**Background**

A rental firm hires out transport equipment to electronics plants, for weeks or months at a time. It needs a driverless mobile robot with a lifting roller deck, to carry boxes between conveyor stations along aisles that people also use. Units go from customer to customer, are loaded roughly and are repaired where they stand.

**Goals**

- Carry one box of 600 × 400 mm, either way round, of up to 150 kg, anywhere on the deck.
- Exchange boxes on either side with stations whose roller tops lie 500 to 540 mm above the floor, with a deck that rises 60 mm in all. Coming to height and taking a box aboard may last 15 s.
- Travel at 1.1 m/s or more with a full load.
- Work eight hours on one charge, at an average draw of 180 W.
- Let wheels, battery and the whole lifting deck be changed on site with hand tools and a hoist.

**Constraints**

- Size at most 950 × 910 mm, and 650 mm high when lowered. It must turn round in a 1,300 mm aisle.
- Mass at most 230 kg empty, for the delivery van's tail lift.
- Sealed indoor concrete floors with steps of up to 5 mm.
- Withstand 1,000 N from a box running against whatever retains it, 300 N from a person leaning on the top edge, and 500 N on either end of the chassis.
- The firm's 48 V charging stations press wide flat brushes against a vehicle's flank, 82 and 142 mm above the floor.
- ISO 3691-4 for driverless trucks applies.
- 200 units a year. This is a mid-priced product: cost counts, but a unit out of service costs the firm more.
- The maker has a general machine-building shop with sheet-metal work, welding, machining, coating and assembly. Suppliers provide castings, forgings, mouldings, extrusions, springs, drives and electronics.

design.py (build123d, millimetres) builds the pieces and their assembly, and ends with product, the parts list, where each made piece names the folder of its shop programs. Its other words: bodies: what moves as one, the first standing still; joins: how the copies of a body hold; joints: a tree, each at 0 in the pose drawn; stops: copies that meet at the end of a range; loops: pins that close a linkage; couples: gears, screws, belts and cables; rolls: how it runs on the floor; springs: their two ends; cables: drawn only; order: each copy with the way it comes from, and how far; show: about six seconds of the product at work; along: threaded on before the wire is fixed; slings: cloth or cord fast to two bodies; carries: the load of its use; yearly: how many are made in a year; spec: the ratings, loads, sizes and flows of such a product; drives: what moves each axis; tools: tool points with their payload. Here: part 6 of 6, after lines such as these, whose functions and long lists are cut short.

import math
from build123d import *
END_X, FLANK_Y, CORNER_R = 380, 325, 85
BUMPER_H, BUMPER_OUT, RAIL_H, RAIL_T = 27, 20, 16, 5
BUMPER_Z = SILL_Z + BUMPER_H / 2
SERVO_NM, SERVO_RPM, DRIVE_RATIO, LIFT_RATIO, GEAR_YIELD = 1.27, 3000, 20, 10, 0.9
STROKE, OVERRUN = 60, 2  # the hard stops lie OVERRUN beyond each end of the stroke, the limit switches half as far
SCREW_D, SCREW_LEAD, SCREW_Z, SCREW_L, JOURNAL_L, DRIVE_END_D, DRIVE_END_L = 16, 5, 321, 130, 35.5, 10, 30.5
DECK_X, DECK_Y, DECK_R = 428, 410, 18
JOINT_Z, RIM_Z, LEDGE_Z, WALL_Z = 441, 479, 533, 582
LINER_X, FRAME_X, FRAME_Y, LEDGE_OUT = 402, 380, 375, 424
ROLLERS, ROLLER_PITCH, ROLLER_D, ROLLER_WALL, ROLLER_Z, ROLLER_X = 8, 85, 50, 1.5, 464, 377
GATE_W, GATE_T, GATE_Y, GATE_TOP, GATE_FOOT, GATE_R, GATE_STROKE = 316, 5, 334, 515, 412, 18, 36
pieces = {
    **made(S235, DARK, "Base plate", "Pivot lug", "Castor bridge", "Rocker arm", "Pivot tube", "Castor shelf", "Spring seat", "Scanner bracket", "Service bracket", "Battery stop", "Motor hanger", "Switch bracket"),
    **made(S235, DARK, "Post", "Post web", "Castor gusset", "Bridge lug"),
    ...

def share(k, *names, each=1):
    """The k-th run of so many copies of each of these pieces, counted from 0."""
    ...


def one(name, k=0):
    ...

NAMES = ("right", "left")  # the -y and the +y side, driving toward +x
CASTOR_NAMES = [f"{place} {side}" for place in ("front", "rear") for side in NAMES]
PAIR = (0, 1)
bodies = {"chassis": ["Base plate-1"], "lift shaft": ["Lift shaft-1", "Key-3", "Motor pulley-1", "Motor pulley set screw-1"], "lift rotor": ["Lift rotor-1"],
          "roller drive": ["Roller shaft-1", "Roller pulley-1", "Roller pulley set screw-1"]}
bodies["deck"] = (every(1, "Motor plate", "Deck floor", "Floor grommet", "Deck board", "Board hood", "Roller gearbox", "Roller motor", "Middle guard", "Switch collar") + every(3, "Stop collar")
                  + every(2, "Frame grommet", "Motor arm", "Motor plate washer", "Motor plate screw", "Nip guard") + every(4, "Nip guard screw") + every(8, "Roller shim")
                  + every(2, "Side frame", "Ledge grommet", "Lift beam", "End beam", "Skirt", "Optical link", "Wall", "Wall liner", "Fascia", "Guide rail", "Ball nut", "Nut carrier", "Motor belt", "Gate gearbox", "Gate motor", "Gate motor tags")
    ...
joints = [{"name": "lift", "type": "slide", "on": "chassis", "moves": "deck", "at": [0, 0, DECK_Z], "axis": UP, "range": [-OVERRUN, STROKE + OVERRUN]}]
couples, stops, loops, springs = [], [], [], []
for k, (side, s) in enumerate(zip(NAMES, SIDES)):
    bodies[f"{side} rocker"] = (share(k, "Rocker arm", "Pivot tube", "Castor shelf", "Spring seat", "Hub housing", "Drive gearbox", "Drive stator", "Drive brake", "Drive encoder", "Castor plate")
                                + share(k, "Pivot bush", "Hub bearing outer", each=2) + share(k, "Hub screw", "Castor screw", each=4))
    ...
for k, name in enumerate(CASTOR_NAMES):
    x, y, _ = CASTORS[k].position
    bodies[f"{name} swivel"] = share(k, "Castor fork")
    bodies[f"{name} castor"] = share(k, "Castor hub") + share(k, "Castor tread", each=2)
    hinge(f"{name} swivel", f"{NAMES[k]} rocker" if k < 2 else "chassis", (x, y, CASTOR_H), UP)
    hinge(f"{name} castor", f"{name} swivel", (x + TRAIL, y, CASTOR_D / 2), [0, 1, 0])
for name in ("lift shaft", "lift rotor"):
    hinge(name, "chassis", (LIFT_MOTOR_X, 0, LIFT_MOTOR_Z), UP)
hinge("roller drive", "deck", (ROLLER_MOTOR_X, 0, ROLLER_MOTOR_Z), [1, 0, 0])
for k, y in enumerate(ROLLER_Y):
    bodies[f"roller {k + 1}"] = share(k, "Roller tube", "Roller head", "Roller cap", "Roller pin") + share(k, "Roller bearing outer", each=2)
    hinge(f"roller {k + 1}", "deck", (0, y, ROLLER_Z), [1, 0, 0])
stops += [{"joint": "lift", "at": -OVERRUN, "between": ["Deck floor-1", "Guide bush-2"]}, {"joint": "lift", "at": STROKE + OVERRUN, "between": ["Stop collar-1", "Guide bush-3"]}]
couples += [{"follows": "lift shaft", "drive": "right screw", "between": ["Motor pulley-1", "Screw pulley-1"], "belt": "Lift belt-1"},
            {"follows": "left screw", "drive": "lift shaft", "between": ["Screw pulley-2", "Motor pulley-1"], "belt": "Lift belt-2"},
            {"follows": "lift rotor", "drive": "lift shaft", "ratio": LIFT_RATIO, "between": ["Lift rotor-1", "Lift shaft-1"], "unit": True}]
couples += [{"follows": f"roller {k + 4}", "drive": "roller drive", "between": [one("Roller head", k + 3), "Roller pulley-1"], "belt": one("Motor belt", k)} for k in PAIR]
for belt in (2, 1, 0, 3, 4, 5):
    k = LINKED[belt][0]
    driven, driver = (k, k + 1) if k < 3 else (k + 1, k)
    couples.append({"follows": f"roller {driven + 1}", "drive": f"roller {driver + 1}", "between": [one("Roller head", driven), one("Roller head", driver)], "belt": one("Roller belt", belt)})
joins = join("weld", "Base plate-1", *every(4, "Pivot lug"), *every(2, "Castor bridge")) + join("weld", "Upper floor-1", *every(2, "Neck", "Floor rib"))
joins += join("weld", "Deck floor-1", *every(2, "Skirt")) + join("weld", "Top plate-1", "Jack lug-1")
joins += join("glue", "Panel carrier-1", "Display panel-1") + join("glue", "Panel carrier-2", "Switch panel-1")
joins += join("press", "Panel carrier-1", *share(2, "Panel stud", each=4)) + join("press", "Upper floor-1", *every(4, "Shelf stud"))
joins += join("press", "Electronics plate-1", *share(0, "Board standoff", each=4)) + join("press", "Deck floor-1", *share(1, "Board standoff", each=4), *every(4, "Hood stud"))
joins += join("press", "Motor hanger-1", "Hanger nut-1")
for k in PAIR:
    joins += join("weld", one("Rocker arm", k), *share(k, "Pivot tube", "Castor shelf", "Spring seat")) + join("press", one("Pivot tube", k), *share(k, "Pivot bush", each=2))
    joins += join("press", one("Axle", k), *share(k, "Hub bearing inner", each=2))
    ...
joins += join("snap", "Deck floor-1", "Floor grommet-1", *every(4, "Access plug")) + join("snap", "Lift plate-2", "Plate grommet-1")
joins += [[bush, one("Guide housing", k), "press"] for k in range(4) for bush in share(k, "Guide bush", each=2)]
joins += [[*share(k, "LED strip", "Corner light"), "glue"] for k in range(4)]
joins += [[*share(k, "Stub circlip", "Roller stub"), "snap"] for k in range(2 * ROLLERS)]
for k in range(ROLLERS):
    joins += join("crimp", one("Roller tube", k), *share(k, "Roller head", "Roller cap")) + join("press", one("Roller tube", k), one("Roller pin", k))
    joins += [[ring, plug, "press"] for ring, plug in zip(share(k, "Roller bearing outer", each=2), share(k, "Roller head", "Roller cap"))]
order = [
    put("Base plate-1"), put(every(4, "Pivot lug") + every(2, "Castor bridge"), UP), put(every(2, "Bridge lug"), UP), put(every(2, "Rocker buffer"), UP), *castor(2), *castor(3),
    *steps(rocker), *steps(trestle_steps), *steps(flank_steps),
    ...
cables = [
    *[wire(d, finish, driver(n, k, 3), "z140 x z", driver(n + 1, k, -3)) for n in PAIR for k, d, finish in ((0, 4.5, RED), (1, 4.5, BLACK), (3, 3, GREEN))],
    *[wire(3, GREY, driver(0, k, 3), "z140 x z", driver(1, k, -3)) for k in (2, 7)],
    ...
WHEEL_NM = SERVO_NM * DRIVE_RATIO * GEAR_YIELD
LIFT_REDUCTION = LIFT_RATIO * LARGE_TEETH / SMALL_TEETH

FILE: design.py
PAYLOAD_KG = 150

product = {
    "name": "Lifting roller-deck mobile robot",
    "yearly": 200,
    "pieces": pieces,
    "bodies": bodies,
    "joins": joins,
    "joints": joints,
    "stops": stops,
    "loops": loops,
    "springs": springs,
    "couples": couples,
    "slings": [[one("Bellows", k), "chassis", "deck"] for k in PAIR],
    "drives": [
        *[{"joint": f"{side} wheel", "by": share(k, "Drive stator", "Drive rotor"), "rated": round(WHEEL_NM, 1), "peak": 60, "speed": SERVO_RPM * 6 / DRIVE_RATIO, "brake": True} for k, side in enumerate(NAMES)],
        # The lift's motor could push 23 kN; its driver's current limit holds it to what belts and screws carry.
        {"joint": "lift", "by": ["Lift stator-1", "Lift rotor-1"], "rated": 4000, "peak": 6800, "speed": SERVO_RPM / 60 / LIFT_REDUCTION * SCREW_LEAD, "brake": True},
        {"joint": "roller drive", "by": ["Roller gearbox-1", "Roller shaft-1"], "rated": 5, "peak": 6.5, "speed": 360},
        *[{"joint": f"{side} crank", "by": share(k, "Gate gearbox", "Gate shaft"), "rated": 0.5, "peak": 1, "speed": 180} for k, side in enumerate(NAMES)],
    ],
    "tools": [{"on": "Lift beam-1", "at": [0, 0, ROLLER_Z + ROLLER_D / 2], "payload_kg": PAYLOAD_KG}],
    "rolls": {"along": [1, 0, 0], "wheels": [[f"{side} wheel", one("Tyre", k)] for k, side in enumerate(NAMES)] + [[f"{name} castor", one("Castor tread", 2 * k)] for k, name in enumerate(CASTOR_NAMES)]},
    "carries": [{"on": share(0, "Roller tube", each=ROLLERS)[1:-1], "newtons": PAYLOAD_KG * 9.81}],
    "cables": cables,
    "order": order,
    "show": [
        {"move": {"left crank": -180}, "seconds": 0.5},
        {"move": {"roll": -500}, "seconds": 1.3},
        {"move": {"lift": STROKE, "right crank": 180}, "seconds": 1.3},
        {"move": {"roller drive": -720}, "seconds": 1.1, "steady": True},
        {"move": {"lift": 0, "right crank": 0}, "seconds": 1},
        {"move": {"roll": 0}, "seconds": 1.3},
        {"move": {"left crank": 0}, "seconds": 0.5},
        {"move": {"roller drive": -1440}, "seconds": 1, "steady": True},
    ],
    "spec": {"grams": 180000, "size": [2 * DECK_X, 2 * DECK_Y, WALL_Z], "volts": 48, "watts": 180, "run_hours": 8,
             # A full box runs into a gate; a hand leans on a wall; the bumper meets a foot.
             "loads": [{"on": "Gate-1", "newtons": 1000, "way": [0, -1, 0], "at": [0, -GATE_Y, GATE_TOP - 10]},
                       {"on": "Wall liner-1", "newtons": 300, "way": [1, 0, 0], "at": [LINER_X, 0, WALL_Z - 10]},
                       {"on": "Bumper rail-1", "newtons": 500, "way": [-1, 0, 0], "at": [END_X + RAIL_T, 0, BUMPER_Z]}]},
}
